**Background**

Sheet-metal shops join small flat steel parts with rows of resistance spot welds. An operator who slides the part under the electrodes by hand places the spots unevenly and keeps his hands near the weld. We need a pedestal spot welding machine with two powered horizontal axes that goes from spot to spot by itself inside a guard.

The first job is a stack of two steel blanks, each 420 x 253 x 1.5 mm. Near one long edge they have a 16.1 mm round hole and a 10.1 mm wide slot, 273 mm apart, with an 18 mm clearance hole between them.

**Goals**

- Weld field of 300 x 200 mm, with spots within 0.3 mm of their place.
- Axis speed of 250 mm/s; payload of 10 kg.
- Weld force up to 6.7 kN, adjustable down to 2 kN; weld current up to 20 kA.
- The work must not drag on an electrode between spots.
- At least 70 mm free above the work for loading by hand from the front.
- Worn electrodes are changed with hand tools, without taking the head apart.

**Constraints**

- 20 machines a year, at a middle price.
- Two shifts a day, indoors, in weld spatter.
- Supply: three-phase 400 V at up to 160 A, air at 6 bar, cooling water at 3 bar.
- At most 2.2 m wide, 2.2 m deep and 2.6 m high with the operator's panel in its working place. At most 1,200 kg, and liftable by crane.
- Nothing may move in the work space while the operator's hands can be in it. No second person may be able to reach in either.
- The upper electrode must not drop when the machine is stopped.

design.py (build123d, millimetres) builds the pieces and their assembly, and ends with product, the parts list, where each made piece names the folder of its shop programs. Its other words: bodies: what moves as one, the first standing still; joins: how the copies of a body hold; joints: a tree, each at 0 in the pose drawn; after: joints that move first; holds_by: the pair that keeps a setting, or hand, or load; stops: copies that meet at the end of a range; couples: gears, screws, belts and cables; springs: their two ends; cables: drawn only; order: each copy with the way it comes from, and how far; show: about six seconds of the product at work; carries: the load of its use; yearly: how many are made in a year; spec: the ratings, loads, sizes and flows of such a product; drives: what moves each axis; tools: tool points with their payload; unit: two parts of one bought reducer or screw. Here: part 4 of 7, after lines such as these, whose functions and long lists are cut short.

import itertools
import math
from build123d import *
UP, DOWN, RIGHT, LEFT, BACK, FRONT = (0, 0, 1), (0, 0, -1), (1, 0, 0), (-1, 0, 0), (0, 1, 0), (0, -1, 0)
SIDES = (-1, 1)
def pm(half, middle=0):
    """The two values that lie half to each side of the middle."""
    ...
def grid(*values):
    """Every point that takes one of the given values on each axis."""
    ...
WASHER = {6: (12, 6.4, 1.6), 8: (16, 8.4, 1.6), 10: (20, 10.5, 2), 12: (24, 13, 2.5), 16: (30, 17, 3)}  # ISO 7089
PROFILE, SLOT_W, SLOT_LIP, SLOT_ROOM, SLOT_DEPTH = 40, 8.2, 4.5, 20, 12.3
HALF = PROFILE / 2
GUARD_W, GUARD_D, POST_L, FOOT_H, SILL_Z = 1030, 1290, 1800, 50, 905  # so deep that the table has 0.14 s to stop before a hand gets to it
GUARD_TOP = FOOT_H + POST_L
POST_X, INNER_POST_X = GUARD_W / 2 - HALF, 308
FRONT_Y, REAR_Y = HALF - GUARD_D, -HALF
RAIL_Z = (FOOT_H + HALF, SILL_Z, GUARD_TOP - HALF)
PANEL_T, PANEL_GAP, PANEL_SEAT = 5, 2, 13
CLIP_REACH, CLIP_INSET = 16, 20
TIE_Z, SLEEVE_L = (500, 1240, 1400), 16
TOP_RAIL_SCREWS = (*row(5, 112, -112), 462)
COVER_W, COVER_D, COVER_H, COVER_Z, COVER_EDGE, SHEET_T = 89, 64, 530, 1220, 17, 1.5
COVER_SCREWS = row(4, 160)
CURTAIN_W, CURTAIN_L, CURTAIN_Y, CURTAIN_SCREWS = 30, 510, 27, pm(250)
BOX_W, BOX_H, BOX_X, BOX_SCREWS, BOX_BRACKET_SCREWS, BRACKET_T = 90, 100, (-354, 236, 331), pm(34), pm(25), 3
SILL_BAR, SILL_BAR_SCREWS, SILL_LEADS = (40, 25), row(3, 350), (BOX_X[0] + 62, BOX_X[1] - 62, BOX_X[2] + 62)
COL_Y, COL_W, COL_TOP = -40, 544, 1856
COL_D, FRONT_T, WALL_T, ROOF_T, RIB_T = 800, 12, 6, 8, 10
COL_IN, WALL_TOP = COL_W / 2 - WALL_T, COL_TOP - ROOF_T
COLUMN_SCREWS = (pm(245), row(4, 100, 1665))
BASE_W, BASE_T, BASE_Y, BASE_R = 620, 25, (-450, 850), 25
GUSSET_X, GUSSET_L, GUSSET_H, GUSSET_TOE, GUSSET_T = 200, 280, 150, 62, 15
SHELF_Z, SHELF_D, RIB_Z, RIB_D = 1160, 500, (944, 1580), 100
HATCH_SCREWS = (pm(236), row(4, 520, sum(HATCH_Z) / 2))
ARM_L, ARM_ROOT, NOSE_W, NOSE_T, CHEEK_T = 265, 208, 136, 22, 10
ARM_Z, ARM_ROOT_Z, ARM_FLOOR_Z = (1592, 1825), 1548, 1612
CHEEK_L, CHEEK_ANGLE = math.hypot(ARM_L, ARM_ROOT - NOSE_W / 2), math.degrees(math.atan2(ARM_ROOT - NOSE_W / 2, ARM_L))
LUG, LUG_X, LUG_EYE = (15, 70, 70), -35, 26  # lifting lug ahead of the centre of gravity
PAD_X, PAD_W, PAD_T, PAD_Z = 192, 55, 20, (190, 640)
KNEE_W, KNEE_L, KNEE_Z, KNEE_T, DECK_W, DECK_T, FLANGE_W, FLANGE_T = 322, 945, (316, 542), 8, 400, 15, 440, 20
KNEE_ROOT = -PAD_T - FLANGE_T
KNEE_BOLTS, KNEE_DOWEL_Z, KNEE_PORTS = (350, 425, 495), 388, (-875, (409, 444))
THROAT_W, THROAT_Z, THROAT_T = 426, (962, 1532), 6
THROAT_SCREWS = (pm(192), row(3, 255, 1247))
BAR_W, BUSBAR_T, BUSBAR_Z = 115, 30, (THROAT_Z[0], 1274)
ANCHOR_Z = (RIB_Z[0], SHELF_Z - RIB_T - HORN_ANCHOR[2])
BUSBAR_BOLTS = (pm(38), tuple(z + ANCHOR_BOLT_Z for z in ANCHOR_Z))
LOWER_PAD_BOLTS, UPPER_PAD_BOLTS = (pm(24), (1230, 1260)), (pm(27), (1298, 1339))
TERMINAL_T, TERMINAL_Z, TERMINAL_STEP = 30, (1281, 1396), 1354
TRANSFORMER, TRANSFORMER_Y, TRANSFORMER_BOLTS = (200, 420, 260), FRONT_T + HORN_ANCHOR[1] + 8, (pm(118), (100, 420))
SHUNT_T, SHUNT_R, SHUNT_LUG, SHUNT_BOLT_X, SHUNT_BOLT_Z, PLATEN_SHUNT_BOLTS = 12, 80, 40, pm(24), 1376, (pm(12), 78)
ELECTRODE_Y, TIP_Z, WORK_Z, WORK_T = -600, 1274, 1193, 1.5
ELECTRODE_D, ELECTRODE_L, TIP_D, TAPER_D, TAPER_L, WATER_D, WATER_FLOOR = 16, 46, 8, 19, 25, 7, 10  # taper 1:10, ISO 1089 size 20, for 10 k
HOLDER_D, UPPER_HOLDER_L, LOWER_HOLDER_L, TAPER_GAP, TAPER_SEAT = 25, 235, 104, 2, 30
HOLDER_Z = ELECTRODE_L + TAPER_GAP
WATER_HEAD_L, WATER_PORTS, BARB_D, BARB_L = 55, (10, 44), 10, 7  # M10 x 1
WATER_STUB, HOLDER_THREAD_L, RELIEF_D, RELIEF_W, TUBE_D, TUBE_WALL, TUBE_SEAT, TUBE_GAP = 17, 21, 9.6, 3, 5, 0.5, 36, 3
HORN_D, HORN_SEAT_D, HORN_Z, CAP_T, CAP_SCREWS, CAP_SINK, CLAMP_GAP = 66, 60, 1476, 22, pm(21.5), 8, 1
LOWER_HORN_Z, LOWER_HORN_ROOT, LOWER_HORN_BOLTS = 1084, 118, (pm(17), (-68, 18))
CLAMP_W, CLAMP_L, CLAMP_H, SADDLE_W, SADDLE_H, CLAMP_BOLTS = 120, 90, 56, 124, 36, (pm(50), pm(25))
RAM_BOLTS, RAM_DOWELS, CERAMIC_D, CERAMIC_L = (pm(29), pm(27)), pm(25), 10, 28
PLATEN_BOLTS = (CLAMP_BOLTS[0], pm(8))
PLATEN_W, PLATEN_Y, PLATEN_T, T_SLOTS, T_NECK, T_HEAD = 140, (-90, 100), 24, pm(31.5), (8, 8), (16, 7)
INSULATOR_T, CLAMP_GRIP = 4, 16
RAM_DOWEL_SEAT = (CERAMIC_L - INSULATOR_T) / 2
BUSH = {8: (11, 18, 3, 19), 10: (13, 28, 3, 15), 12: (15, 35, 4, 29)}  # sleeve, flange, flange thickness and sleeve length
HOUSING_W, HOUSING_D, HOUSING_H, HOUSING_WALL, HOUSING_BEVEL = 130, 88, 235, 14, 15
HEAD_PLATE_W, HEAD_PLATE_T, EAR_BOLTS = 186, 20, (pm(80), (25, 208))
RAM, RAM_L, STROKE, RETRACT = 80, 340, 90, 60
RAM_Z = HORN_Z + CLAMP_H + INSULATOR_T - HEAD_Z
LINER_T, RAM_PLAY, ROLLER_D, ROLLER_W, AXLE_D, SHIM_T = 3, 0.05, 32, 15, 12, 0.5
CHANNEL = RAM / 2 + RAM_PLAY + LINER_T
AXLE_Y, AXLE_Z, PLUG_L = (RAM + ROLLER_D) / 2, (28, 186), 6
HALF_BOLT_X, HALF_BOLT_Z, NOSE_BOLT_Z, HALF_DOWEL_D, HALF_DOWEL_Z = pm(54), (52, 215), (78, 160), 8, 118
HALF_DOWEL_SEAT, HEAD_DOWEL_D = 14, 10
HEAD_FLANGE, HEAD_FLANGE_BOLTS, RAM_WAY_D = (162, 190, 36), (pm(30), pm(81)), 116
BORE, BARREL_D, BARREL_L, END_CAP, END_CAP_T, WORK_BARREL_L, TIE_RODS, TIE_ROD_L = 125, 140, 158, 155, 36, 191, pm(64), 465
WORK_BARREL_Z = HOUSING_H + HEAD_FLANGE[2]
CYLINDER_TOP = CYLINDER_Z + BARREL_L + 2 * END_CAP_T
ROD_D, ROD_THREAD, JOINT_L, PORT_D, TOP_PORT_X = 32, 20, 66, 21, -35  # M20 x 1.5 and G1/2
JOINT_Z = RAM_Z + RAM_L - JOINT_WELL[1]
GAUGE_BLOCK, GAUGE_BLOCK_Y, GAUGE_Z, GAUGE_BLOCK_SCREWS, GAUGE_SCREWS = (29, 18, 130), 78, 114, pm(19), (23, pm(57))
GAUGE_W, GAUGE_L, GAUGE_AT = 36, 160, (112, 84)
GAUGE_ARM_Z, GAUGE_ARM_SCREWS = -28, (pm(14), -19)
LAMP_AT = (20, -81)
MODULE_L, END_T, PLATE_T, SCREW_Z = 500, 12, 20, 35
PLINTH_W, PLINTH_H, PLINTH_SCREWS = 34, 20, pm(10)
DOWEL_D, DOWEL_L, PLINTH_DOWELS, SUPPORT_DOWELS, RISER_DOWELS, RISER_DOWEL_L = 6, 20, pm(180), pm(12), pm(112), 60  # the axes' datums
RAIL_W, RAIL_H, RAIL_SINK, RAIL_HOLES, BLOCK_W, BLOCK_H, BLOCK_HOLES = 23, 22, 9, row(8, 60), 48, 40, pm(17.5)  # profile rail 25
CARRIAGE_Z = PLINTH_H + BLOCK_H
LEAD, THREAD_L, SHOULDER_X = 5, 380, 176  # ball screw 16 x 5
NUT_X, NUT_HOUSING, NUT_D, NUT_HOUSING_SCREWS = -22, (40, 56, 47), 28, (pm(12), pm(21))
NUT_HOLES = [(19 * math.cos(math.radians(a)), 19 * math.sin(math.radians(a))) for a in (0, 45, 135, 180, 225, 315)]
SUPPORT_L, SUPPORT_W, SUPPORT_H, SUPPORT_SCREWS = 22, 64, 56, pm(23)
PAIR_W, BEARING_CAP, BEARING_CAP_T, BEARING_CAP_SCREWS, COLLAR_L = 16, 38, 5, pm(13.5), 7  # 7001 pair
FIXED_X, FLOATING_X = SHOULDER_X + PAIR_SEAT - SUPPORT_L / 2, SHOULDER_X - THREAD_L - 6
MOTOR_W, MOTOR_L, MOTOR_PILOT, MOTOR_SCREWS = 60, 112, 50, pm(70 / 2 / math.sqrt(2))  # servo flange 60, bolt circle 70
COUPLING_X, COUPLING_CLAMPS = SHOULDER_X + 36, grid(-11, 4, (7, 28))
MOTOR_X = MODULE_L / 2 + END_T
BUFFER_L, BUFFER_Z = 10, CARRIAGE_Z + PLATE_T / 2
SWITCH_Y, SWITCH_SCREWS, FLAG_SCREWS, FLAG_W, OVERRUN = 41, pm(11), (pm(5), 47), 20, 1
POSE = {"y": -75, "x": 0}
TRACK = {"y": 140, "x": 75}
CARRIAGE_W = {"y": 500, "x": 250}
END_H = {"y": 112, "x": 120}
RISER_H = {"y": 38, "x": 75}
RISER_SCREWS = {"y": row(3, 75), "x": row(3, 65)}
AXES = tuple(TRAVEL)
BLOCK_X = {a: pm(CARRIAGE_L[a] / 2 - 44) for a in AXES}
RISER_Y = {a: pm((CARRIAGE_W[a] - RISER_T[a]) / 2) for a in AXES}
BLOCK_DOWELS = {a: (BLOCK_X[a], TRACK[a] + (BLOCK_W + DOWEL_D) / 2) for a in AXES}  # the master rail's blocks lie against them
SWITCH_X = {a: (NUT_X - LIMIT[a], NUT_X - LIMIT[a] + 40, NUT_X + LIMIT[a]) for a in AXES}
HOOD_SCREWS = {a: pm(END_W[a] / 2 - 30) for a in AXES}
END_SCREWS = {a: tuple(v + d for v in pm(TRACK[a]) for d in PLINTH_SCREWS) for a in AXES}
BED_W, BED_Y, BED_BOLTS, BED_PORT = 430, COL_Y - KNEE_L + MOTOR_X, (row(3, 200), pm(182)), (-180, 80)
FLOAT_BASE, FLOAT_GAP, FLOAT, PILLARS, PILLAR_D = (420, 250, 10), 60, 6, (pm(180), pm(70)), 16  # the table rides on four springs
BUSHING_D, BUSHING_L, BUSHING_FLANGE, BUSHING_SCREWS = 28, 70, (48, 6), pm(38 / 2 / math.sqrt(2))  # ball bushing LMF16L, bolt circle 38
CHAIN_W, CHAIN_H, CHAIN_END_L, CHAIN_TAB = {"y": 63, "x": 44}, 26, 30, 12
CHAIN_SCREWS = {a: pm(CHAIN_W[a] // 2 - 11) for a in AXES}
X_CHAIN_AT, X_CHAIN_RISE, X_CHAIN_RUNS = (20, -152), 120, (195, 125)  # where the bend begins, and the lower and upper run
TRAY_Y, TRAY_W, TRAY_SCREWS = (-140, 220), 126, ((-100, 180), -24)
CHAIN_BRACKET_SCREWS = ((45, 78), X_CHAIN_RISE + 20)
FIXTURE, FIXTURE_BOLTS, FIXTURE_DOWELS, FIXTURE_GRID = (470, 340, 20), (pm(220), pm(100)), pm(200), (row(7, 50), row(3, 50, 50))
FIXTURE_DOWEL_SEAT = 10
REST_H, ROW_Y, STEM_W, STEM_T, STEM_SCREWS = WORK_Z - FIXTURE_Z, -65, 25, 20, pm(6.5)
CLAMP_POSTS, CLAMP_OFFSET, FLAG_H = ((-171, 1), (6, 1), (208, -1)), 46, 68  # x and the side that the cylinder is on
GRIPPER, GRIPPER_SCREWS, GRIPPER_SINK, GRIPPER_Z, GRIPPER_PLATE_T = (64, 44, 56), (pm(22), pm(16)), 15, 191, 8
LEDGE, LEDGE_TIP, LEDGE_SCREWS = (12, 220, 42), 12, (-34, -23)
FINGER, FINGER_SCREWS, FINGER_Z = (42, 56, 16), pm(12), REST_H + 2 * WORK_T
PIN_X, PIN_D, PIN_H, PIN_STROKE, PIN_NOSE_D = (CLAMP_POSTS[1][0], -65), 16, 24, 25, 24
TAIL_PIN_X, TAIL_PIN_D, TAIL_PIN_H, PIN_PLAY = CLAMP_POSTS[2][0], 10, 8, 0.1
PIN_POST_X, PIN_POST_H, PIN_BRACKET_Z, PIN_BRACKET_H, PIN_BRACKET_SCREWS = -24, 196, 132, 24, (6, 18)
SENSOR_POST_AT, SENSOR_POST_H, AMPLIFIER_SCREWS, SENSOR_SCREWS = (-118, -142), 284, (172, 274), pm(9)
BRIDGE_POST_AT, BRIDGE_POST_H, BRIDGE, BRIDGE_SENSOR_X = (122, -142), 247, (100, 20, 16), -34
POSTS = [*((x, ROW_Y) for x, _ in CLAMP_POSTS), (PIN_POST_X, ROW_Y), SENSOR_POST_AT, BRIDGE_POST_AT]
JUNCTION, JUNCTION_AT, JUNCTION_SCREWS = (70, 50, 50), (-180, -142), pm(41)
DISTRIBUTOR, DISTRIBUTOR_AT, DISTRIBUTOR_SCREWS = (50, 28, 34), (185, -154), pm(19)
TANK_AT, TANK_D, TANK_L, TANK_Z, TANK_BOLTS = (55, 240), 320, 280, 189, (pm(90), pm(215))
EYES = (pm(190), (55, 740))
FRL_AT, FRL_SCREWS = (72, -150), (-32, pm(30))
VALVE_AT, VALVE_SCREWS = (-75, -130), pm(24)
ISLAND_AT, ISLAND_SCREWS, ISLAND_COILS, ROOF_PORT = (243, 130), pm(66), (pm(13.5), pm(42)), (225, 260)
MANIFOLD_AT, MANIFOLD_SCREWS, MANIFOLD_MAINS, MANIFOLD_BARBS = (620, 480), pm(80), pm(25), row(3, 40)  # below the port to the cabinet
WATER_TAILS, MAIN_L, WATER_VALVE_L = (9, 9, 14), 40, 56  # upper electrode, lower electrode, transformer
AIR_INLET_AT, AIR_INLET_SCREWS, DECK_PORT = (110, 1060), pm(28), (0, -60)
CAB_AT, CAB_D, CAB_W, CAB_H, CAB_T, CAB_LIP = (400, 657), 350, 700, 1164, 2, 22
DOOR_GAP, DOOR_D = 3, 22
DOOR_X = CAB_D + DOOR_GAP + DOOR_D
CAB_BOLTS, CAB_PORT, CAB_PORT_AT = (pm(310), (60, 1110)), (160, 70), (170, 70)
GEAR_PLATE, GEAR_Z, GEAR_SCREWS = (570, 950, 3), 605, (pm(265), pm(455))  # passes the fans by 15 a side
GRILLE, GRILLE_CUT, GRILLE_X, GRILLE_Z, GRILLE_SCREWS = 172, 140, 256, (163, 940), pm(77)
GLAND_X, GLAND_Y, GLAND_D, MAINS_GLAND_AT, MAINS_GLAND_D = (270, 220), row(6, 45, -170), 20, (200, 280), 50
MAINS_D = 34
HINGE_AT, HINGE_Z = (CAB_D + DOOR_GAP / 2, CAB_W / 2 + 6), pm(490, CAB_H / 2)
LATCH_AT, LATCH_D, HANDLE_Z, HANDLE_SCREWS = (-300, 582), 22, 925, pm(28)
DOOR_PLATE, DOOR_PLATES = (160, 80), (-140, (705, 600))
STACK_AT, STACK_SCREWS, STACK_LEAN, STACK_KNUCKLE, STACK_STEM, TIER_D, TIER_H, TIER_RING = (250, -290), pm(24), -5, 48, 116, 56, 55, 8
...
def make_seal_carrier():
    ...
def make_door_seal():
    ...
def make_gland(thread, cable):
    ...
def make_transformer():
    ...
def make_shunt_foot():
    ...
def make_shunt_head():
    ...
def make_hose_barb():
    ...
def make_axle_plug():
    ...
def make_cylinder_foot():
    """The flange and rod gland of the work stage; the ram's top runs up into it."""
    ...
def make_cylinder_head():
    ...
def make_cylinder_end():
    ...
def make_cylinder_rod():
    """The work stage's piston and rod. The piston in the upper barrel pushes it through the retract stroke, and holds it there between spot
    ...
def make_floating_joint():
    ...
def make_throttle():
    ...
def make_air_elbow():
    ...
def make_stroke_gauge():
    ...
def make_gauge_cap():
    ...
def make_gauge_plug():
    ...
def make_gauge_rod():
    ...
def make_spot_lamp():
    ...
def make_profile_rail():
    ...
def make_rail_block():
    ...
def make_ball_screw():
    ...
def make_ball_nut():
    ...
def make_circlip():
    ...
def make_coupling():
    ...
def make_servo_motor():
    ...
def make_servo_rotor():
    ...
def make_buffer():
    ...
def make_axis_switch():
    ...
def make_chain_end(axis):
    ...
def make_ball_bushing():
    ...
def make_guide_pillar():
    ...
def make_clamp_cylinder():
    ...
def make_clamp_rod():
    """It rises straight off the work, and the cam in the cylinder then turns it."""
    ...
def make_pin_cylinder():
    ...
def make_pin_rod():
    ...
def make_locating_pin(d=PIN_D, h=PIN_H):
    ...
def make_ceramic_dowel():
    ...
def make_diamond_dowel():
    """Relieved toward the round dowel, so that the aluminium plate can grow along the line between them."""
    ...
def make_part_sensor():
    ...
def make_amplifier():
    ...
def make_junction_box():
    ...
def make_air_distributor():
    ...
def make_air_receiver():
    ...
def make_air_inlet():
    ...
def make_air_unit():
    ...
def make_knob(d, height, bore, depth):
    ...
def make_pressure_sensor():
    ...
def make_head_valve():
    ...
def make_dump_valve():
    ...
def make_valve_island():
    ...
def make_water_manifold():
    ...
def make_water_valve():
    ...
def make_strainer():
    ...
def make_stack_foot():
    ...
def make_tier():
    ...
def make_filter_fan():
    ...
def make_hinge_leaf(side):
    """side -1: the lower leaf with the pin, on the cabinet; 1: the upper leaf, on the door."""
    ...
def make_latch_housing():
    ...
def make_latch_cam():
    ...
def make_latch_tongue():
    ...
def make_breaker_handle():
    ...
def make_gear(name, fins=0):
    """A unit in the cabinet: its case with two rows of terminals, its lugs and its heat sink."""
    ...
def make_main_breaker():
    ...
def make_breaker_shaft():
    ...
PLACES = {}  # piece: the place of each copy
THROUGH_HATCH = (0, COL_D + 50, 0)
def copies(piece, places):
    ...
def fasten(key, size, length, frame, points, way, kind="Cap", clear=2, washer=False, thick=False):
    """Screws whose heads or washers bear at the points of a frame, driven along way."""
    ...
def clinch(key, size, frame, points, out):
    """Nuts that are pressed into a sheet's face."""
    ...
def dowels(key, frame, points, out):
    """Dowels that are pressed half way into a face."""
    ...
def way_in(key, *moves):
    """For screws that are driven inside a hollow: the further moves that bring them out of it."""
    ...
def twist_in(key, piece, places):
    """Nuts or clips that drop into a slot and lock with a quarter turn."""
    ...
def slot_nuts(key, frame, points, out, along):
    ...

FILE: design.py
# Cap screws are class 10.9. Those of head, table and fixture go in with medium threadlocker; those of the weld loop go in dry
# Through insulating bushes M8 is tightened to 7.5 kN (11 N m), M10 to 25 kN (45 N m) and M12 to 40 kN (85 N m): 53 MPa on the laminate under the washers.
# The horn clamp's joint then stays shut to 8.8 kN of weld force, and the busbar's to 9.5 kN

# Frame and weld loop
fasten("knee", 16, 40, COLUMN, grid(pm(PAD_X), KNEE_ROOT, KNEE_BOLTS), BACK, washer=True)
fasten("transformer", 10, 25, COLUMN, grid(*TRANSFORMER_BOLTS, SHELF_Z + 10), DOWN, washer=True)
fasten("throat", 6, 16, COLUMN, grid(THROAT_SCREWS[0], -THROAT_T, THROAT_SCREWS[1]), BACK, "Button", washer=True)
fasten("column", 6, 10, COLUMN, grid(COLUMN_SCREWS[0], 0, COLUMN_SCREWS[1]), BACK, "Button")  # they close the threads for accessories
fasten("terminal", 10, 35, COLUMN, grid(UPPER_PAD_BOLTS[0], washer_depth(10) - THROAT_T - TERMINAL_T, UPPER_PAD_BOLTS[1]), BACK, washer=True)
fasten("busbar", 10, 50, COLUMN, grid(LOWER_PAD_BOLTS[0], -THROAT_T - BUSBAR_T, LOWER_PAD_BOLTS[1]), BACK, washer=True)
fasten("busbar", 12, 80, COLUMN, grid(BUSBAR_BOLTS[0], -THROAT_T - BUSBAR_T - BUSH[12][2], BUSBAR_BOLTS[1]), BACK, washer=True, thick=True)
fasten("lower horn", 12, 45, LOWER_HORN, grid(LOWER_HORN_BOLTS[0], BUSBAR_T - washer_depth(12), LOWER_HORN_BOLTS[1]), FRONT, washer=True)
fasten("rear cover", 6, 10, COLUMN, grid(HATCH_SCREWS[0], COL_D + SHEET_T, HATCH_SCREWS[1]), FRONT, "Button")
for key, at in zip(("upper cap", "lower cap"), HOLDER_CAPS):
    fasten(key, 8, 30, at, grid(CAP_SCREWS, 0, CAP_T - CAP_SINK), DOWN)
fasten("shunt foot", 10, 30, SHUNT_FOOT, grid(SHUNT_BOLT_X, 0, 0), BACK, washer=True)
fasten("shunt head", 10, 50, SHUNT_HEAD, grid(PLATEN_SHUNT_BOLTS[0], 0, -PLATEN_T), UP)
SHUNT_WASHERS = copies("Washer M10", [SHUNT_HEAD * Pos(x, 0, SHUNT_T) for x in PLATEN_SHUNT_BOLTS[0]])

# Head
fasten("halves", 8, 90, HEAD, grid(HALF_BOLT_X, HOUSING_D - 9, HALF_BOLT_Z), FRONT)
fasten("head plate", 10, 30, HEAD, grid(HALF_BOLT_X, HOUSING_D + HEAD_PLATE_T - 11, NOSE_BOLT_Z), FRONT)
fasten("nose", 10, 35, HEAD, grid(EAR_BOLTS[0], HOUSING_D, EAR_BOLTS[1]), BACK)
for s, y in zip(SIDES, HEAD_FLANGE_BOLTS[1]):  # a long key passes the cylinder's caps
    fasten(f"head flange {s}", 8, 40, HEAD, grid(HEAD_FLANGE_BOLTS[0], y, HOUSING_H + HEAD_FLANGE[2] - 9), DOWN)
fasten("horn clamp", 10, 40, HORN, grid(*RAM_BOLTS, CLAMP_H - CLAMP_GRIP - BUSH[10][2]), UP, clear=CLAMP_H, washer=True, thick=True)
fasten("horn saddle", 8, 45, HORN, grid(*CLAMP_BOLTS, 9 - SADDLE_H), UP, clear=SADDLE_H)
fasten("platen", 8, 40, HORN, grid(*PLATEN_BOLTS, -SADDLE_H - PLATEN_T), UP)
fasten("gauge block", 5, 30, HEAD * Pos(HOUSING_W / 2, GAUGE_BLOCK_Y, GAUGE_Z), grid(GAUGE_BLOCK[0] - 6, 0, GAUGE_BLOCK_SCREWS), LEFT)
fasten("gauge", 4, 12, HEAD * Pos(HOUSING_W / 2, GAUGE_AT[1], GAUGE_Z), grid(GAUGE_SCREWS[0], -GAUGE_W / 2, GAUGE_SCREWS[1]), BACK)
fasten("gauge arm", 6, 12, HEAD * Pos(0, RAM / 2, GAUGE_ARM_Z), grid(GAUGE_ARM_SCREWS[0], BRACKET_T, GAUGE_ARM_SCREWS[1]), FRONT, "Button")

# Table: plinths, supports and motor plates sit on dowels; each nut housing is tightened last, with its carriage at the motor end
for a, at in MODULE.items():
    dowels(f"{a} plate dowels", at, module_dowels(a), UP)
    dowels(f"{a} end dowels", at, grid(MODULE_L / 2, pm(TRACK[a]), PLINTH_H / 2), RIGHT)
    dowels(f"{a} block dowels", SLIDE[a], grid(*BLOCK_DOWELS[a], CARRIAGE_Z), DOWN)
    fasten(f"{a} rails", 6, 45, at, grid(RAIL_HOLES, pm(TRACK[a]), PLINTH_H + RAIL_H - RAIL_SINK), DOWN)
    fasten(f"{a} supports", 6, 65, at, grid((FIXED_X, FLOATING_X), SUPPORT_SCREWS, SUPPORT_H - 7), DOWN)
    fasten(f"{a} bearing cap", 4, 12, SPINDLE[a], grid(BEARING_CAP_SCREWS, BEARING_CAP_SCREWS, SHOULDER_X + PAIR_W + BEARING_CAP_T), DOWN)
    fasten(f"{a} coupling", 4, 12, SPINDLE[a] * Pos(0, 0, COUPLING_X) * Rot(0, 0, 90), COUPLING_CLAMPS, FRONT)
    fasten(f"{a} nut", 5, 20, SLIDE[a], [(NUT_X + NUT_HOUSING[0] / 2 + 10, y, SCREW_Z + z) for y, z in NUT_HOLES], LEFT)
    fasten(f"{a} flag", 3, 8, SLIDE[a] * Pos(NUT_X, 0, 0), grid(FLAG_SCREWS[0], NUT_HOUSING[1] / 2 + SHEET_T, FLAG_SCREWS[1]), FRONT)
    fasten(f"{a} switches", 3, 8, at, [(x + d, SWITCH_Y, 3) for x in SWITCH_X[a] for d in SWITCH_SCREWS], DOWN)
    for s in SIDES:
        fasten(f"{a} ends", 6, 16, at, grid(s * (MOTOR_X - 7), END_SCREWS[a], PLINTH_H / 2), (-s, 0, 0))
    fasten(f"{a} motor", 5, 16, SPINDLE[a], grid(MOTOR_SCREWS, MOTOR_SCREWS, MOTOR_X + 7), DOWN)
    fasten(f"{a} carriage", 6, 20, SLIDE[a], [(x, y, CARRIAGE_Z + PLATE_T - 7) for x, y in carriage_holes(a)], DOWN)
    fasten(f"{a} hood", 4, 10, at, grid(pm(MOTOR_X - END_T / 2), HOOD_SCREWS[a], END_H[a] + SHEET_T), DOWN, "Button")
fasten("bed", 10, 25, MODULE["y"], grid(*BED_BOLTS, -11), DOWN)
fasten("saddle", 8, 65, SLIDE["y"], grid(RISER_SCREWS["y"], RISER_Y["y"], CARRIAGE_Z + 2 * PLATE_T + RISER_H["y"] - 9), DOWN)
fasten("x risers", 6, 35, SLIDE["x"], grid(RISER_SCREWS["x"], RISER_Y["x"], CARRIAGE_Z), UP)
fasten("float base", 6, 25, FLOAT_TOP, grid(RISER_SCREWS["x"], RISER_Y["x"], 0), DOWN)
for at in BUSHINGS:
    fasten("bushings", 4, 12, at, grid(BUSHING_SCREWS, BUSHING_SCREWS, 0), UP)
    fasten("float stops", 10, 20, at, [(0, 0, 0)], UP, washer=True, thick=True)
fasten("tray", 6, 10, TRAY, grid(BRACKET_T, *TRAY_SCREWS), LEFT, "Button")
fasten("chain bracket", 6, 16, SLIDE["x"], grid(CHAIN_BRACKET_SCREWS[0], -CARRIAGE_W["x"] / 2 - BRACKET_T, CHAIN_BRACKET_SCREWS[1]), BACK, "Button")
for a, places in CHAIN_ENDS.items():
    for end, at in zip(("foot", "head"), places):
        fasten(f"{a} chain {end}", 4, 10, at, grid(CHAIN_TAB, CHAIN_SCREWS[a], 3), DOWN, "Button")
clinch("chain tray nuts", 4, CHAIN_ENDS["y"][0], grid(CHAIN_TAB, CHAIN_SCREWS["y"], -BRACKET_T), DOWN)
clinch("chain bracket nuts", 4, CHAIN_ENDS["x"][1], grid(CHAIN_TAB, CHAIN_SCREWS["x"], -BRACKET_T), DOWN)

# Fixture
fasten("fixture", 8, 40, JIG, grid(*FIXTURE_BOLTS, BUSH[8][2]), DOWN, washer=True)
fasten("posts", 6, 25, JIG, [(x + u, y, 7 - FIXTURE[2]) for x, y in POSTS for u in STEM_SCREWS], UP)

for n, at in enumerate(GRIPPERS, 1):
    fasten(f"clamp {n}", 4, 40, at, grid(GRIPPER_SCREWS[0], GRIPPER_SINK - GRIPPER[1] / 2, GRIPPER_SCREWS[1]), BACK)
    fasten(f"finger {n}", 5, 25, CLAMP_AXES[n - 1], grid(FINGER_SCREWS, 0, FINGER_Z - GRIPPER_Z + FINGER[2]), DOWN)
for n, at in enumerate(LEDGES, 1):
    fasten(f"ledge {n}", 5, 30, at, grid(0, -STEM_T, LEDGE_SCREWS), BACK)
fasten("pin bracket", 5, 30, JIG * Pos(PIN_POST_X, ROW_Y, PIN_BRACKET_Z), grid(STEM_W / 2 - 6, 0, PIN_BRACKET_SCREWS), LEFT)
fasten("amplifier", 4, 20, JIG * Pos(*SENSOR_POST_AT, 0), grid(-STEM_W / 2 - 11, 0, AMPLIFIER_SCREWS), RIGHT)
for n, at in enumerate(SENSORS, 1):
    fasten(f"sensor {n}", 4, 40, at, grid(SENSOR_SCREWS, 0, 30), DOWN)
fasten("bridge", 6, 25, JIG * Pos(*BRIDGE_POST_AT, BRIDGE_POST_H), grid(STEM_SCREWS, 0, BRIDGE[2]), DOWN)
fasten("junction", 4, 12, JIG * Pos(*JUNCTION_AT, 0), grid(JUNCTION_SCREWS, 0, 4), DOWN)
fasten("junction", 4, 40, JIG * Pos(*DISTRIBUTOR_AT, 0), grid(DISTRIBUTOR_SCREWS, 0, DISTRIBUTOR[2]), DOWN)

# Air and water
fasten("air", 8, 12, TANK, grid(*TANK_BOLTS, 4), DOWN, "Button")
fasten("air", 6, 10, AIR_UNIT, grid(*FRL_SCREWS, 3), DOWN, "Button")
for at in (HEAD_VALVE, RETRACT_VALVE, DUMP_VALVE):
    fasten("air", 4, 12, at, grid(VALVE_SCREWS, 0, 4), DOWN)
fasten("air", 4, 20, ISLAND, grid(0, ISLAND_SCREWS, 12), DOWN)
fasten("air", 6, 10, AIR_INLET, grid(-4, AIR_INLET_SCREWS, 0), RIGHT, "Button")
fasten("manifold", 6, 16, MANIFOLD, grid(MANIFOLD_SCREWS, 0, -WALL_T), UP, "Button")

# Cabinet
fasten("cabinet", 8, 16, CABINET, grid(CAB_T, *CAB_BOLTS), LEFT, "Button")
for name, (at, _, size, _) in GEAR.items():
    clinch("mounting plate nuts", size, GEAR_FACE * Pos(*at, 0), [(x, y, -GEAR_PLATE[2]) for x, y in gear_lugs(name)], DOWN)
    fasten("gear", size, size + 6, GEAR_FACE * Pos(*at, 0), [(x, y, 3) for x, y in gear_lugs(name)], DOWN, "Button")
clinch("mounting plate nuts", 6, GEAR_FACE, grid(*PLATE_EARTH_AT, -GEAR_PLATE[2]), DOWN)
fasten("gear", 6, 12, GEAR_FACE, grid(*PLATE_EARTH_AT, 3), DOWN, "Button")
clinch("cabinet door nuts", 4, CABINET, grid(DOOR_X - SHEET_T, HANDLE_SCREWS, HANDLE_Z), LEFT)
fasten("board", 3, 16, GEAR_FACE * Pos(*BOARD_AT, 0), grid(*BOARD_HOLES, BOARD_LIFT + BOARD[2]), DOWN)
for at in GRILLES:
    fasten("fans", 4, 8, at, grid(GRILLE_SCREWS, GRILLE_SCREWS, -CAB_T), UP, "Button", 80)
way_in("fans", (CAB_D, 0, 0))
fasten("stack", 4, 10, STACK, grid(0, STACK_SCREWS, -CAB_T), UP, "Button", clear=2 * CAB_LIP)
fasten("handle", 4, 20, CABINET * Pos(DOOR_X, 0, HANDLE_Z), grid(15, HANDLE_SCREWS, 0), LEFT, clear=20)

# Guard: a button screw in each rail's core hooks behind the lips of the post's slot
for name, (length, places) in RAILS.items():
    for n, at in enumerate(places, 1):
        for s in SIDES:
            fasten(f"{name}-{n}", 8, 20, at, [(0, 0, s * (length / 2 + SLOT_LIP))], (0, 0, -s), "Button")
for s in SIDES:
    slot_nuts("tie nuts", Pos(0, REAR_Y, 0), grid(s * (INNER_POST_X - HALF), 0, TIE_Z), (-s, 0, 0), UP)
    fasten("ties", 6, 35, Pos(0, REAR_Y, 0), grid(s * COL_IN, 0, TIE_Z), (s, 0, 0), clear=85, washer=True)
way_in("ties", THROUGH_HATCH)
slot_nuts("guard nuts", GUARD_EARTH, [(0, 0, 0)], BACK, UP)
slot_nuts("guard nuts", Pos(0, -GUARD_D, RAIL_Z[2]), grid(TOP_RAIL_SCREWS, 0, 0), FRONT, RIGHT)
fasten("top rail", 6, 10, Pos(0, -GUARD_D, RAIL_Z[2]), grid(TOP_RAIL_SCREWS, 0, 0), BACK, "Button")
fasten("guard earth", 6, 12, GUARD_EARTH, [(0, 3, 0)], FRONT, "Button")
slot_nuts("guard nuts", SILL_TOP, grid(SILL_BAR_SCREWS, 0, 0), UP, RIGHT)
fasten("sill bar", 6, 20, SILL_TOP, grid(SILL_BAR_SCREWS, 0, 10), DOWN, clear=20)
way_in("sill bar", (0, -150, 0))
for width, height, places in OPENINGS.values():
    for at in places:
        clips = [Pos(x, 0, z) * Rot(0, angle, 0) for x, z, angle in clip_spots(width, height)]
        twist_in("clips", "Panel clip", [at * clip for clip in clips])
        fasten("panels", 6, 16, at, [(clip * Pos(0, -PANEL_SEAT - PANEL_T, CLIP_REACH)).position for clip in clips], BACK, "Button", washer=True)
for at in CURTAINS:
    slot_nuts("guard nuts", at, grid(HALF, 0, CURTAIN_SCREWS), RIGHT, UP)
    slot_nuts("guard nuts", at, grid(0, -HALF, COVER_SCREWS), FRONT, UP)
    fasten("curtain", 6, 12, at, grid(HALF + 3, 0, CURTAIN_SCREWS), LEFT, "Button")
    fasten("curtain covers", 6, 12, at, grid(0, -HALF - SHEET_T, COVER_SCREWS), BACK, "Button")
for at, box in zip(BOX_BRACKETS, BOXES):
    slot_nuts("guard nuts", at, grid(BOX_BRACKET_SCREWS, 0, 0), FRONT, RIGHT)
    fasten("box brackets", 6, 12, at, grid(BOX_BRACKET_SCREWS, -BRACKET_T, 0), BACK, "Button")
    fasten("boxes", 4, 10, box, grid(BOX_SCREWS, 0, -BRACKET_T), UP, "Button")

# Swing arm and pendant
for (x, y), along in zip(ARM_PLATE_SCREWS, (RIGHT, RIGHT, BACK, BACK)):
    slot_nuts("guard nuts", SWIVEL, [(x, y, -SWIVEL_H - ARM_PLATE_T)], UP, along)
fasten("arm plate", 6, 18, SWIVEL, [(x, y, -SWIVEL_H - 7) for x, y in ARM_PLATE_SCREWS], DOWN)
fasten("swivel", 6, 20, SWIVEL, grid(SWIVEL_SCREWS, SWIVEL_SCREWS, SWIVEL_FOOT_T - SWIVEL_H), DOWN)
fasten("beam", 6, 65, ARM, grid(BEAM_BOLTS, BEAM_BOLT_SINK - SLEEVE_W / 2, BEAM_Z), BACK)
fasten("hanger", 6, 16, RIMS[0], grid(COUPLING_SCREWS, COUPLING_SCREWS, -RIM_WALL), UP)
for n, at in enumerate(RIMS[1::2], 1):
    fasten(f"grip {n}", 6, 16, at, [(x + d, GRIP_Y, -RIM_WALL) for x in pm(GRIP_Z) for d in GRIP_SCREWS], UP)
for k, at in enumerate(RIMS):
    for s in SIDES:
        fasten(f"rim {k}", 5, 20, at, grid(s * (RIM_L / 2 + CORNER_GRIP), *RIM_PORTS), (-s, 0, 0), clear=CORNER)
fasten("back plate", 4, 8, CONSOLE, [(x, PENDANT_D / 2 + BACK_T, z) for x, z in back_screws()], FRONT, "Button")


def each(piece, places):
    return [place * piece for place in places]


def spread(frame, points, turn=Location()):
    return [frame * Pos(*p) * turn for p in points]


def on_spindles(*stations):
    return [SPINDLE[a] * Pos(0, 0, x) for a in AXES for x in stations]


def screws(kind, size, length):
    return each({"Cap": make_cap_screw, "Button": make_button_screw}[kind](size, length), PLACES[f"{kind} screw M{size}x{length}"])


if __name__ == "__main__":
    ALONG_X, FACING_FRONT, UPSIDE_DOWN, FACING_RIGHT = Rot(0, 90, 0), Rot(90, 0, 0), Rot(180, 0, 0), Plane.YZ.location
    LATCH = CABINET * Pos(DOOR_X, *LATCH_AT) * FACING_RIGHT
    CORNERS = grid(pm(POST_X), (FRONT_Y, REAR_Y), 0)
    UPRIGHTS = CORNERS + grid(pm(INNER_POST_X), REAR_Y, 0)
    GEAR_AT = {name: GEAR_FACE * Pos(*unit[0], 0) for name, unit in GEAR.items()}
    assembly = Compound(children=[
        COLUMN * make_base_plate(),  # Base plate-1
        COLUMN * make_column_front(),  # Column front-1
        COLUMN * Pos(-COL_W / 2, 0, 0) * make_left_wall(),  # Left wall-1
        COLUMN * Pos(COL_IN, 0, 0) * make_right_wall(),  # Right wall-1
        COLUMN * Pos(0, COL_D, 0) * make_column_back(),  # Column back-1
        COLUMN * Pos(0, COL_D, 0) * make_rear_cover(),  # Rear cover-1
        COLUMN * Pos(0, 0, COL_TOP) * make_column_roof(),  # Column roof-1
        COLUMN * Pos(0, 0, SHELF_Z) * make_shelf(),  # Shelf-1
        *each(make_column_rib(), spread(COLUMN, grid(0, 0, RIB_Z))),  # Column rib
        *each(make_horn_anchor(), spread(COLUMN, grid(0, FRONT_T, ANCHOR_Z))),  # Horn anchor
        *each(make_gusset(), spread(COLUMN, grid(pm(GUSSET_X), 0, BASE_T))),  # Gusset
        *each(make_knee_pad(), spread(COLUMN, grid(pm(PAD_X), 0, 0))),  # Knee pad
        LEFT_CHEEK * Pos(-CHEEK_T / 2, 0, 0) * make_left_cheek(),  # Left cheek-1
        COLUMN * Pos(NOSE_W / 2, -ARM_L, 0) * Rot(0, 0, -CHEEK_ANGLE) * Pos(CHEEK_T / 2, 0, 0) * make_right_cheek(),  # Right cheek-1
        COLUMN * Pos(0, 0, ARM_FLOOR_Z) * make_arm_floor(),  # Arm floor-1
        COLUMN * Pos(0, 0, ARM_Z[1]) * make_arm_deck(),  # Arm deck-1
        HEAD * Pos(0, HOUSING_D + HEAD_PLATE_T, 0) * make_arm_nose(),  # Arm nose-1
        COLUMN * Pos(LUG_X, -ARM_L, ARM_Z[1]) * make_lifting_lug(),  # Lifting lug-1
        COLUMN * make_knee_flange(),  # Knee flange-1
        *each(make_knee_side(), spread(COLUMN, grid(pm((KNEE_W - KNEE_T) / 2), 0, 0))),  # Knee side
        COLUMN * Pos(0, -KNEE_L, KNEE_Z[0]) * make_knee_front(),  # Knee front-1
        COLUMN * Pos(0, 0, KNEE_Z[1]) * make_knee_deck(),  # Knee deck-1
        COLUMN * Pos(0, 0, KNEE_Z[1] - DECK_T) * make_rear_deck(),  # Rear deck-1
        *each(make_pin(10, 0, 40), spread(COLUMN, grid(pm(PAD_X), 0, KNEE_DOWEL_Z), FACING_FRONT)),  # Knee dowel
        *each(make_eye_bolt(), spread(COLUMN, grid(*EYES, COL_TOP))),  # Eye bolt
        *each(make_nut(16, 24, 14.8), spread(COLUMN, grid(*EYES, WALL_TOP), UPSIDE_DOWN)),  # Nut M16
        COLUMN * make_throat_plate(),  # Throat plate-1
        *each(make_warning_plate(), [COLUMN * Pos(125, -THROAT_T, 1276), HEAD * Pos(0, -HOUSING_D, 77)]),  # Warning plate
        COLUMN * make_transformer(),  # Transformer-1
        COLUMN * Pos(0, -THROAT_T, 0) * make_terminal_block(),  # Terminal block-1
        COLUMN * Pos(0, -THROAT_T, 0) * make_busbar(),  # Busbar-1
        *each(make_large_bush(), spread(COLUMN, grid(BUSBAR_BOLTS[0], -THROAT_T - BUSBAR_T, BUSBAR_BOLTS[1]), FACING_FRONT)),  # Large bush
        LOWER_HORN * make_lower_horn(),  # Lower horn-1
        SHUNT_FOOT * make_shunt_foot(),  # Shunt foot-1
        SHUNT_HEAD * make_shunt_head(),  # Shunt head-1
        *each(make_nut(10, 16, 8.4), spread(SHUNT_HEAD, grid(PLATEN_SHUNT_BOLTS[0], 0, SHUNT_T + WASHER[10][2]))),  # Nut M10
        *each(make_holder_cap(), HOLDER_CAPS),  # Holder cap
        *each(make_electrode(), TIPS),  # Electrode
        TIPS[0] * Pos(0, 0, HOLDER_Z) * make_upper_holder(),  # Upper holder-1
        TIPS[1] * Pos(0, 0, HOLDER_Z) * make_lower_holder(),  # Lower holder-1
        TIPS[0] * Pos(0, 0, WATER_FLOOR + TUBE_GAP) * make_upper_water_tube(),  # Upper water tube-1
        TIPS[1] * Pos(0, 0, WATER_FLOOR + TUBE_GAP) * make_lower_water_tube(),  # Lower water tube-1
        *each(make_water_head(), WATER_HEADS),  # Water head
        *each(make_o_ring(), [at * Pos(0, 0, -RELIEF_W / 2) for at in WATER_HEADS]),  # O-ring
        *each(make_hose_barb(), [at * Pos(-HOLDER_D / 2, 0, z) * Rot(0, -90, 0) for at in WATER_HEADS for z in WATER_PORTS]),  # Hose barb
        HORN * FACING_FRONT * make_upper_horn(),  # Upper horn-1
        HORN * make_horn_clamp(),  # Horn clamp-1
        HORN * make_horn_saddle(),  # Horn saddle-1
        HORN * Pos(0, 0, -SADDLE_H - PLATEN_T) * make_platen(),  # Platen-1
        HORN * Pos(0, 0, CLAMP_H) * make_head_insulator(),  # Head insulator-1
        *each(make_head_bush(), spread(HORN, grid(*RAM_BOLTS, CLAMP_H - CLAMP_GRIP), UPSIDE_DOWN)),  # Head bush
        *each(make_ceramic_dowel(), spread(HORN, grid(0, RAM_DOWELS, CLAMP_H - RAM_DOWEL_SEAT))),  # Ram dowel
        *each(make_small_bush(), spread(JIG, grid(*FIXTURE_BOLTS, 0))),  # Small bush
        HEAD * make_front_housing(),  # Front housing-1
        HEAD * make_rear_housing(),  # Rear housing-1
        *each(make_guide_shim(), spread(HEAD, grid(HALF_BOLT_X, 0, 0))),  # Guide shim
        HEAD * Pos(0, HOUSING_D, 0) * make_head_plate(),  # Head plate-1
        *each(make_pin(HEAD_DOWEL_D, 0, 50), spread(HEAD, grid(HALF_BOLT_X, HOUSING_D + HEAD_PLATE_T + 15, HALF_DOWEL_Z), FACING_FRONT)),  # Head dowel
        *each(make_pin(HALF_DOWEL_D, 0, 24), spread(HEAD, grid(HALF_BOLT_X, 12, HALF_DOWEL_Z), FACING_FRONT)),  # Housing dowel
        *each(make_ram_liner(), spread(HEAD, grid(pm(CHANNEL - LINER_T / 2), 0, 0))),  # Ram liner
        *each(make_roller_axle(), spread(HEAD, grid(0, pm(AXLE_Y), AXLE_Z), ALONG_X)),  # Roller axle
        *each(ring(ROLLER_D, AXLE_D, ROLLER_W), spread(HEAD, grid((-RAM / 2, RAM / 2 - ROLLER_W), pm(AXLE_Y), AXLE_Z), ALONG_X)),  # Track roller
        *each(ring(18, AXLE_D + 0.2, RAM - 2 * ROLLER_W), spread(HEAD, grid(ROLLER_W - RAM / 2, pm(AXLE_Y), AXLE_Z), ALONG_X)),  # Roller spacer
        *each(make_axle_plug(), [at for s in SIDES for at in spread(HEAD, grid(s * HOUSING_W / 2, pm(AXLE_Y), AXLE_Z), Rot(0, 90 * s, 0))]),  # Axle plug
        HEAD * Pos(0, 0, RAM_Z) * make_ram(),  # Ram-1
        HEAD * Pos(0, 0, JOINT_Z) * make_floating_joint(),  # Floating joint-1
        HEAD * Pos(0, 0, JOINT_Z + JOINT_L) * make_nut(ROD_THREAD, 30, 10),  # Rod nut-1
        HEAD * Pos(0, 0, HOUSING_H) * make_cylinder_foot(),  # Cylinder foot-1
        HEAD * Pos(0, 0, WORK_BARREL_Z) * ring(BARREL_D, BORE, WORK_BARREL_L),  # Work barrel-1
        CYLINDER * make_cylinder_head(),  # Cylinder head-1
        CYLINDER * Pos(0, 0, END_CAP_T) * ring(BARREL_D, BORE, BARREL_L),  # Cylinder barrel-1
        CYLINDER * Pos(0, 0, END_CAP_T + BARREL_L) * make_cylinder_end(),  # Cylinder end-1
        CYLINDER * make_cylinder_rod(),  # Cylinder rod-1
        *each(make_pin(12, -TIE_ROD_L, 0), spread(HEAD, grid(TIE_RODS, TIE_RODS, CYLINDER_TOP + 24))),  # Tie rod
        *each(make_nut(12, 18, 10.8), spread(HEAD, grid(TIE_RODS, TIE_RODS, CYLINDER_TOP))),  # Tie nut
        THROTTLE * make_throttle(),  # Throttle-1
        THROTTLE * Pos(-58, 0, 62) * ring(28, 12, 28),  # Throttle knob-1
        AIR_ELBOWS[0] * make_air_elbow(),  # Air elbow-1
        AIR_ELBOWS[1] * make_air_elbow(),  # Check elbow-1
        HEAD * Pos(*LAMP_AT, 0) * make_spot_lamp(),  # Spot lamp-1
        HEAD * Pos(HOUSING_W / 2, GAUGE_BLOCK_Y, GAUGE_Z) * make_gauge_block(),  # Gauge block-1
        GAUGE * make_stroke_gauge(),  # Stroke gauge-1
        *each(make_gauge_cap(), spread(GAUGE, grid(0, 0, pm(GAUGE_L / 2 + 8)))),  # Gauge cap
        GAUGE * Pos(0, 0, GAUGE_L / 2 + 16) * make_gauge_plug(),  # Gauge plug-1
        HEAD * Pos(*GAUGE_AT, GAUGE_ARM_Z) * make_gauge_rod(),  # Gauge rod-1
        *each(make_nut(6, 10, 5.2), [HEAD * Pos(*GAUGE_AT, GAUGE_ARM_Z - BRACKET_T) * UPSIDE_DOWN, *spread(ARM, grid(BEAM_BOLTS, SLEEVE_W / 2 - BEAM_BOLT_SINK, BEAM_Z), Rot(-90, 0, 0))]),  # Nut M6
        HEAD * Pos(0, RAM / 2, GAUGE_ARM_Z) * make_gauge_arm(),  # Gauge arm-1
        MODULE["y"] * make_bed_plate(),  # Bed plate-1
        MODULE["x"] * make_saddle_plate(),  # Saddle plate-1
        FLOAT_TOP * make_float_base(),  # Float base-1
        *each(make_ball_bushing(), BUSHINGS),  # Ball bushing
        *each(make_guide_pillar(), BUSHINGS),  # Guide pillar
        *each(make_float_spring(), spread(FLOAT_TOP, grid(*PILLARS, 0))),  # Float spring
        TABLE_TOP * make_table_plate(),  # Table plate-1
        *each(make_pin(DOWEL_D, 0, DOWEL_L), [at * Pos(0, 0, -DOWEL_L / 2) for at in PLACES["Axis dowel"]]),  # Axis dowel
        *each(make_pin(DOWEL_D, 0, RISER_DOWEL_L), spread(SLIDE["y"], grid(RISER_DOWELS, RISER_Y["y"][1], CARRIAGE_Z + PLATE_T + (RISER_H["y"] - RISER_DOWEL_L) / 2))),  # Riser dowel
        *each(make_rail_plinth(), [MODULE[a] * Pos(0, y, 0) for a in AXES for y in pm(TRACK[a])]),  # Rail plinth
        *each(make_profile_rail(), [MODULE[a] * Pos(0, y, PLINTH_H) for a in AXES for y in pm(TRACK[a])]),  # Profile rail
        *each(make_rail_block(), [SLIDE[a] * Pos(x, y, PLINTH_H) for a in AXES for x in BLOCK_X[a] for y in pm(TRACK[a])]),  # Rail block

        *each(make_fixed_support(), [MODULE[a] * Pos(FIXED_X, 0, 0) for a in AXES]),  # Fixed support
        *each(make_floating_support(), [MODULE[a] * Pos(FLOATING_X, 0, 0) for a in AXES]),  # Floating support
        *each(make_bearing_cap(), on_spindles(SHOULDER_X + PAIR_W)),  # Bearing cap
        *each(make_ball_screw(), on_spindles(SHOULDER_X)),  # Ball screw
        *each(ring(17.1, 12, PAIR_W), on_spindles(SHOULDER_X)),  # Thrust inner ring
        *each(ring(28, 17.2, PAIR_W), on_spindles(SHOULDER_X)),  # Thrust outer ring
        *each(ring(15.1, 10, 8), on_spindles(SHOULDER_X - THREAD_L - 8)),  # Tail inner ring
        *each(ring(26, 15.2, 8), on_spindles(SHOULDER_X - THREAD_L - 8)),  # Tail outer ring
        *each(make_circlip(), on_spindles(SHOULDER_X - THREAD_L - 9.05)),  # Circlip
        *each(ring(17, 12.1, COLLAR_L), on_spindles(SHOULDER_X + PAIR_W)),  # Screw collar
        *each(make_lock_nut(), on_spindles(SHOULDER_X + PAIR_W + COLLAR_L)),  # Lock nut
        *each(make_coupling(), [at * Rot(0, 0, 90) for at in on_spindles(COUPLING_X)]),  # Coupling
        *each(make_servo_motor(), on_spindles(MOTOR_X)),  # Servo motor
        *each(make_servo_rotor(), on_spindles(MOTOR_X)),  # Servo rotor
        *each(make_ball_nut(), [SPINDLE[a] * Pos(0, 0, POSE[a] + NUT_X + NUT_HOUSING[0] / 2) for a in AXES]),  # Ball nut
        *each(make_nut_housing(), [SLIDE[a] * Pos(NUT_X, 0, 0) for a in AXES]),  # Nut housing
        *each(make_switch_flag(), [SLIDE[a] * Pos(NUT_X, 0, 0) for a in AXES]),  # Switch flag
        *each(make_axis_switch(), [MODULE[a] * Pos(x, SWITCH_Y, 0) for a in AXES for x in SWITCH_X[a]]),  # Axis switch
        *each(make_buffer(), [MODULE[a] * Pos(s * MODULE_L / 2, y, BUFFER_Z) * Rot(0, -90 * s, 0) for a in AXES for s in SIDES for y in pm(TRACK[a])]),  # Buffer
        MODULE["y"] * Pos(MODULE_L / 2, 0, 0) * make_y_motor_plate(),  # Y motor plate-1
        MODULE["x"] * Pos(MODULE_L / 2, 0, 0) * make_x_motor_plate(),  # X motor plate-1
        MODULE["y"] * Rot(0, 0, 180) * Pos(MODULE_L / 2, 0, 0) * make_y_tail_plate(),  # Y tail plate-1
        MODULE["x"] * Rot(0, 0, 180) * Pos(MODULE_L / 2, 0, 0) * make_x_tail_plate(),  # X tail plate-1
        MODULE["y"] * Pos(0, 0, END_H["y"]) * make_y_hood(),  # Y hood-1
        MODULE["x"] * Pos(0, 0, END_H["x"]) * make_x_hood(),  # X hood-1
        SLIDE["y"] * Pos(0, 0, CARRIAGE_Z) * make_y_carriage(),  # Y carriage-1
        SLIDE["x"] * Pos(0, 0, CARRIAGE_Z) * make_x_carriage(),  # X carriage-1
        *each(make_y_riser(), spread(SLIDE["y"], grid(0, RISER_Y["y"], CARRIAGE_Z + PLATE_T))),  # Y riser
        *each(make_x_riser(), spread(SLIDE["x"], grid(0, RISER_Y["x"], CARRIAGE_Z + PLATE_T))),  # X riser
        TRAY * make_chain_tray(),  # Chain tray-1
        SLIDE["x"] * Pos(0, -CARRIAGE_W["x"] / 2, X_CHAIN_RISE) * make_chain_bracket(),  # Chain bracket-1
        *each(make_chain_end("y"), CHAIN_ENDS["y"]),  # Wide chain end
        *each(make_chain_end("x"), CHAIN_ENDS["x"]),  # Chain end
        TABLE_TOP * make_fixture_insulator(),  # Fixture insulator-1
        JIG * make_fixture_plate(),  # Fixture plate-1
        TABLE_TOP * Pos(FIXTURE_DOWELS[0], 0, -FIXTURE_DOWEL_SEAT) * make_ceramic_dowel(),  # Fixture dowel-1
        TABLE_TOP * Pos(FIXTURE_DOWELS[1], 0, -FIXTURE_DOWEL_SEAT) * make_diamond_dowel(),  # Diamond dowel-1
        *each(make_clamp_post(), [JIG * Pos(x, ROW_Y, 0) * Rot(0, 0, 90 - 90 * side) for x, side in CLAMP_POSTS]),  # Clamp post
        *each(make_rest_ledge(), LEDGES),  # Rest ledge
        *each(make_clamp_cylinder(), GRIPPERS),  # Clamp cylinder
        *each(make_clamp_rod(), CLAMP_AXES),  # Clamp rod
        *each(make_clamp_finger(), [at * Pos(0, 0, FINGER_Z - GRIPPER_Z) for at in CLAMP_AXES]),  # Clamp finger
        JIG * Pos(PIN_POST_X, ROW_Y, 0) * make_pin_post(),  # Pin post-1
        JIG * Pos(PIN_X[1], ROW_Y, PIN_BRACKET_Z) * make_pin_bracket(),  # Pin bracket-1
        JIG * Pos(PIN_X[1], ROW_Y, PIN_BRACKET_Z) * make_pin_cylinder(),  # Pin cylinder-1
        JIG * Pos(PIN_X[1], ROW_Y, PIN_BRACKET_Z) * make_pin_rod(),  # Pin rod-1
        *each(make_locating_pin(), spread(JIG, grid(PIN_X, ROW_Y, REST_H))),  # Locating pin
        JIG * Pos(TAIL_PIN_X, ROW_Y, REST_H) * make_locating_pin(TAIL_PIN_D, TAIL_PIN_H),  # Tail pin-1
        JIG * Pos(*SENSOR_POST_AT, 0) * make_sensor_post(),  # Sensor post-1
        JIG * Pos(SENSOR_POST_AT[0] - STEM_W / 2, SENSOR_POST_AT[1], 0) * make_amplifier(),  # Amplifier-1
        JIG * Pos(*BRIDGE_POST_AT, 0) * make_bridge_post(),  # Bridge post-1
        JIG * Pos(*BRIDGE_POST_AT, BRIDGE_POST_H) * make_sensor_bridge(),  # Sensor bridge-1
        *each(make_part_sensor(), SENSORS),  # Part sensor
        JIG * Pos(*JUNCTION_AT, 0) * make_junction_box(),  # Junction box-1
        JIG * Pos(*DISTRIBUTOR_AT, 0) * make_air_distributor(),  # Air distributor-1
        *each(make_work_sheet(), spread(JIG, grid(0, 0, (REST_H, REST_H + WORK_T)))),  # Work sheet
        TANK * make_air_receiver(),  # Air receiver-1
        AIR_INLET * make_air_inlet(),  # Air inlet-1
        AIR_UNIT * make_air_unit(),  # Air unit-1
        AIR_UNIT * Pos(0, -36, 170) * make_knob(46, 55, 20, 40),  # Regulator knob-1
        AIR_UNIT * Pos(0, 36, 195) * make_knob(22, 70, 14, 10),  # Oiler dome-1
        AIR_UNIT * Pos(25, -36, 125) * ALONG_X * make_pressure_sensor(),  # Pressure sensor-1
        *each(make_head_valve(), [HEAD_VALVE, RETRACT_VALVE]),  # Head valve
        DUMP_VALVE * make_dump_valve(),  # Dump valve-1
        ISLAND * make_valve_island(),  # Valve island-1
        MANIFOLD * make_water_manifold(),  # Water manifold-1
        *each(make_water_valve(), WATER_VALVES),  # Water valve
        WATER_VALVES[0] * Pos(0, 0, WATER_VALVE_L) * make_strainer(),  # Strainer-1
        CABINET * make_cabinet_shell(),  # Cabinet shell-1
        CABINET * Pos(0, 0, CAB_H) * make_cabinet_roof(),  # Cabinet roof-1
        CABINET * Pos(0, 0, -CAB_T) * make_cabinet_floor(),  # Cabinet floor-1
        CABINET * Pos(DOOR_X, 0, CAB_H / 2) * make_cabinet_door(),  # Cabinet door-1
        *each(make_door_plate(), spread(CABINET, grid(DOOR_X, *DOOR_PLATES))),  # Door plate
        *each(make_hinge_leaf(-1), spread(CABINET, grid(*HINGE_AT, HINGE_Z))),  # Hinge pin leaf
        *each(make_hinge_leaf(1), spread(CABINET, grid(*HINGE_AT, HINGE_Z))),  # Hinge door leaf
        LATCH * make_latch_housing(),  # Latch housing-1
        LATCH * make_latch_cam(),  # Latch cam-1
        LATCH * Pos(0, 0, CAB_D - CAB_T - DOOR_X) * make_latch_tongue(),  # Latch tongue-1
        LATCH * Pos(0, 0, -SHEET_T - 5) * make_nut(LATCH_D, 27, 5),  # Latch nut-1
        CABINET * Pos(DOOR_X, 0, HANDLE_Z) * FACING_RIGHT * make_breaker_handle(),  # Breaker handle-1
        CABINET * Pos(DOOR_X - DOOR_D, 0, CAB_H / 2) * make_door_seal(),  # Door seal-1
        CABINET * Pos(DOOR_X - DOOR_D, 0, CAB_H / 2) * make_seal_carrier(),  # Seal carrier-1
        CABINET * Pos(CAB_T, *CAB_PORT_AT) * FACING_RIGHT * make_port_edging(),  # Port edging-1
        *each(make_earth_stud(), EARTH_STUDS),  # Earth stud
        *each(make_earth_lug(), EARTH_LUGS),  # Earth lug
        *each(make_clinch_nut(4), PLACES["Clinch nut M4"]),  # Clinch nut M4
        *each(make_clinch_nut(6), PLACES["Clinch nut M6"]),  # Clinch nut M6
        *each(make_nut(8, 13, 6.8), spread(CABINET, grid(-WALL_T, *CAB_BOLTS), Rot(0, -90, 0)) + spread(Pos(0, 0, FOOT_H), CORNERS, UPSIDE_DOWN)),  # Nut M8
        *each(make_nut(8, 13, 6.8), spread(GEAR_FACE, grid(*GEAR_SCREWS, 0))),  # Nut M8
        *each(make_filter_fan(), GRILLES),  # Filter fan
        *each(make_gland(GLAND_D, 13), GLANDS),  # Gland
        *each(make_nut(GLAND_D, 26, 6), [at * Pos(0, 0, -CAB_T - 6) for at in GLANDS]),  # Gland nut
        MAINS_GLAND * make_gland(MAINS_GLAND_D, MAINS_D),  # Mains gland-1
        CABINET * Pos(*MAINS_GLAND_AT, 0) * make_nut(MAINS_GLAND_D, 60, 7),  # Mains gland nut-1
        GEAR_FACE * make_mounting_plate(),  # Mounting plate-1
        *each(make_panel_stud(), spread(GEAR_FACE, grid(*GEAR_SCREWS, -GEAR_PLATE[2] - SLEEVE_L))),  # Panel stud
        *each(ring(16, 6.4, SLEEVE_L), [Pos(s * COL_W / 2, REAR_Y, z) * Rot(0, 90 * s, 0) for s in SIDES for z in TIE_Z]),  # Spacer sleeve
        GEAR_AT["Weld inverter"] * make_gear("Weld inverter", 12),  # Weld inverter-1
        GEAR_AT["Main breaker"] * make_main_breaker(),  # Main breaker-1
        GEAR_AT["Main breaker"] * make_breaker_shaft(),  # Breaker shaft-1
        GEAR_AT["Contactor"] * make_gear("Contactor"),  # Contactor-1
        GEAR_AT["Power supply"] * make_gear("Power supply"),  # Power supply-1
        GEAR_AT["PLC"] * make_gear("PLC"),  # PLC-1
        *each(make_gear("X servo drive", 4), [GEAR_AT["Y servo drive"], GEAR_AT["X servo drive"]]),  # Servo drive
        GEAR_AT["Safety relay"] * make_gear("Safety relay"),  # Safety relay-1
        GEAR_AT["Terminal row"] * make_gear("Terminal row"),  # Terminal row-1
        GEAR_FACE * Pos(*BOARD_AT, BOARD_LIFT) * make_valve_board(),  # Valve board-1
        *each(ring(6, BOARD_HOLE_D, BOARD_LIFT), spread(GEAR_FACE * Pos(*BOARD_AT, 0), grid(*BOARD_HOLES, 0))),  # Board spacer
        STACK * make_stack_foot(),  # Stack foot-1
        TIERS[0] * make_tier(),  # Green tier-1
        TIERS[1] * make_tier(),  # Amber tier-1
        TIERS[2] * make_tier(),  # Red tier-1
        *each(make_pin(TIER_D + 1, 0, TIER_RING), [at * Pos(0, 0, TIER_H - TIER_RING) for at in TIERS]),  # Tier ring
        *each(make_guard_post(), spread(Pos(0, 0, FOOT_H), UPRIGHTS)),  # Guard post
        *each(make_post_cap(), spread(Pos(0, 0, GUARD_TOP), UPRIGHTS[:2] + UPRIGHTS[3:])),  # Post cap
        *each(make_foot_stud(), spread(Location(), CORNERS)),  # Foot stud
        *each(make_foot_base(), spread(Location(), CORNERS)),  # Foot base
        *each(make_front_rail(), RAILS["Front rail"][1]),  # Front rail
        *each(make_side_rail(), RAILS["Side rail"][1]),  # Side rail
        *each(make_rear_rail(), RAILS["Rear rail"][1]),  # Rear rail
        *each(make_front_panel(), [at * Pos(0, -PANEL_SEAT, 0) * FACING_FRONT for at in OPENINGS["Front panel"][2]]),  # Front panel
        *each(make_upper_front_panel(), [at * Pos(0, -PANEL_SEAT, 0) * FACING_FRONT for at in OPENINGS["Upper front panel"][2]]),  # Upper front panel
        *each(make_lower_side_panel(), [at * Pos(0, -PANEL_SEAT, 0) * FACING_FRONT for at in OPENINGS["Lower side panel"][2]]),  # Lower side panel
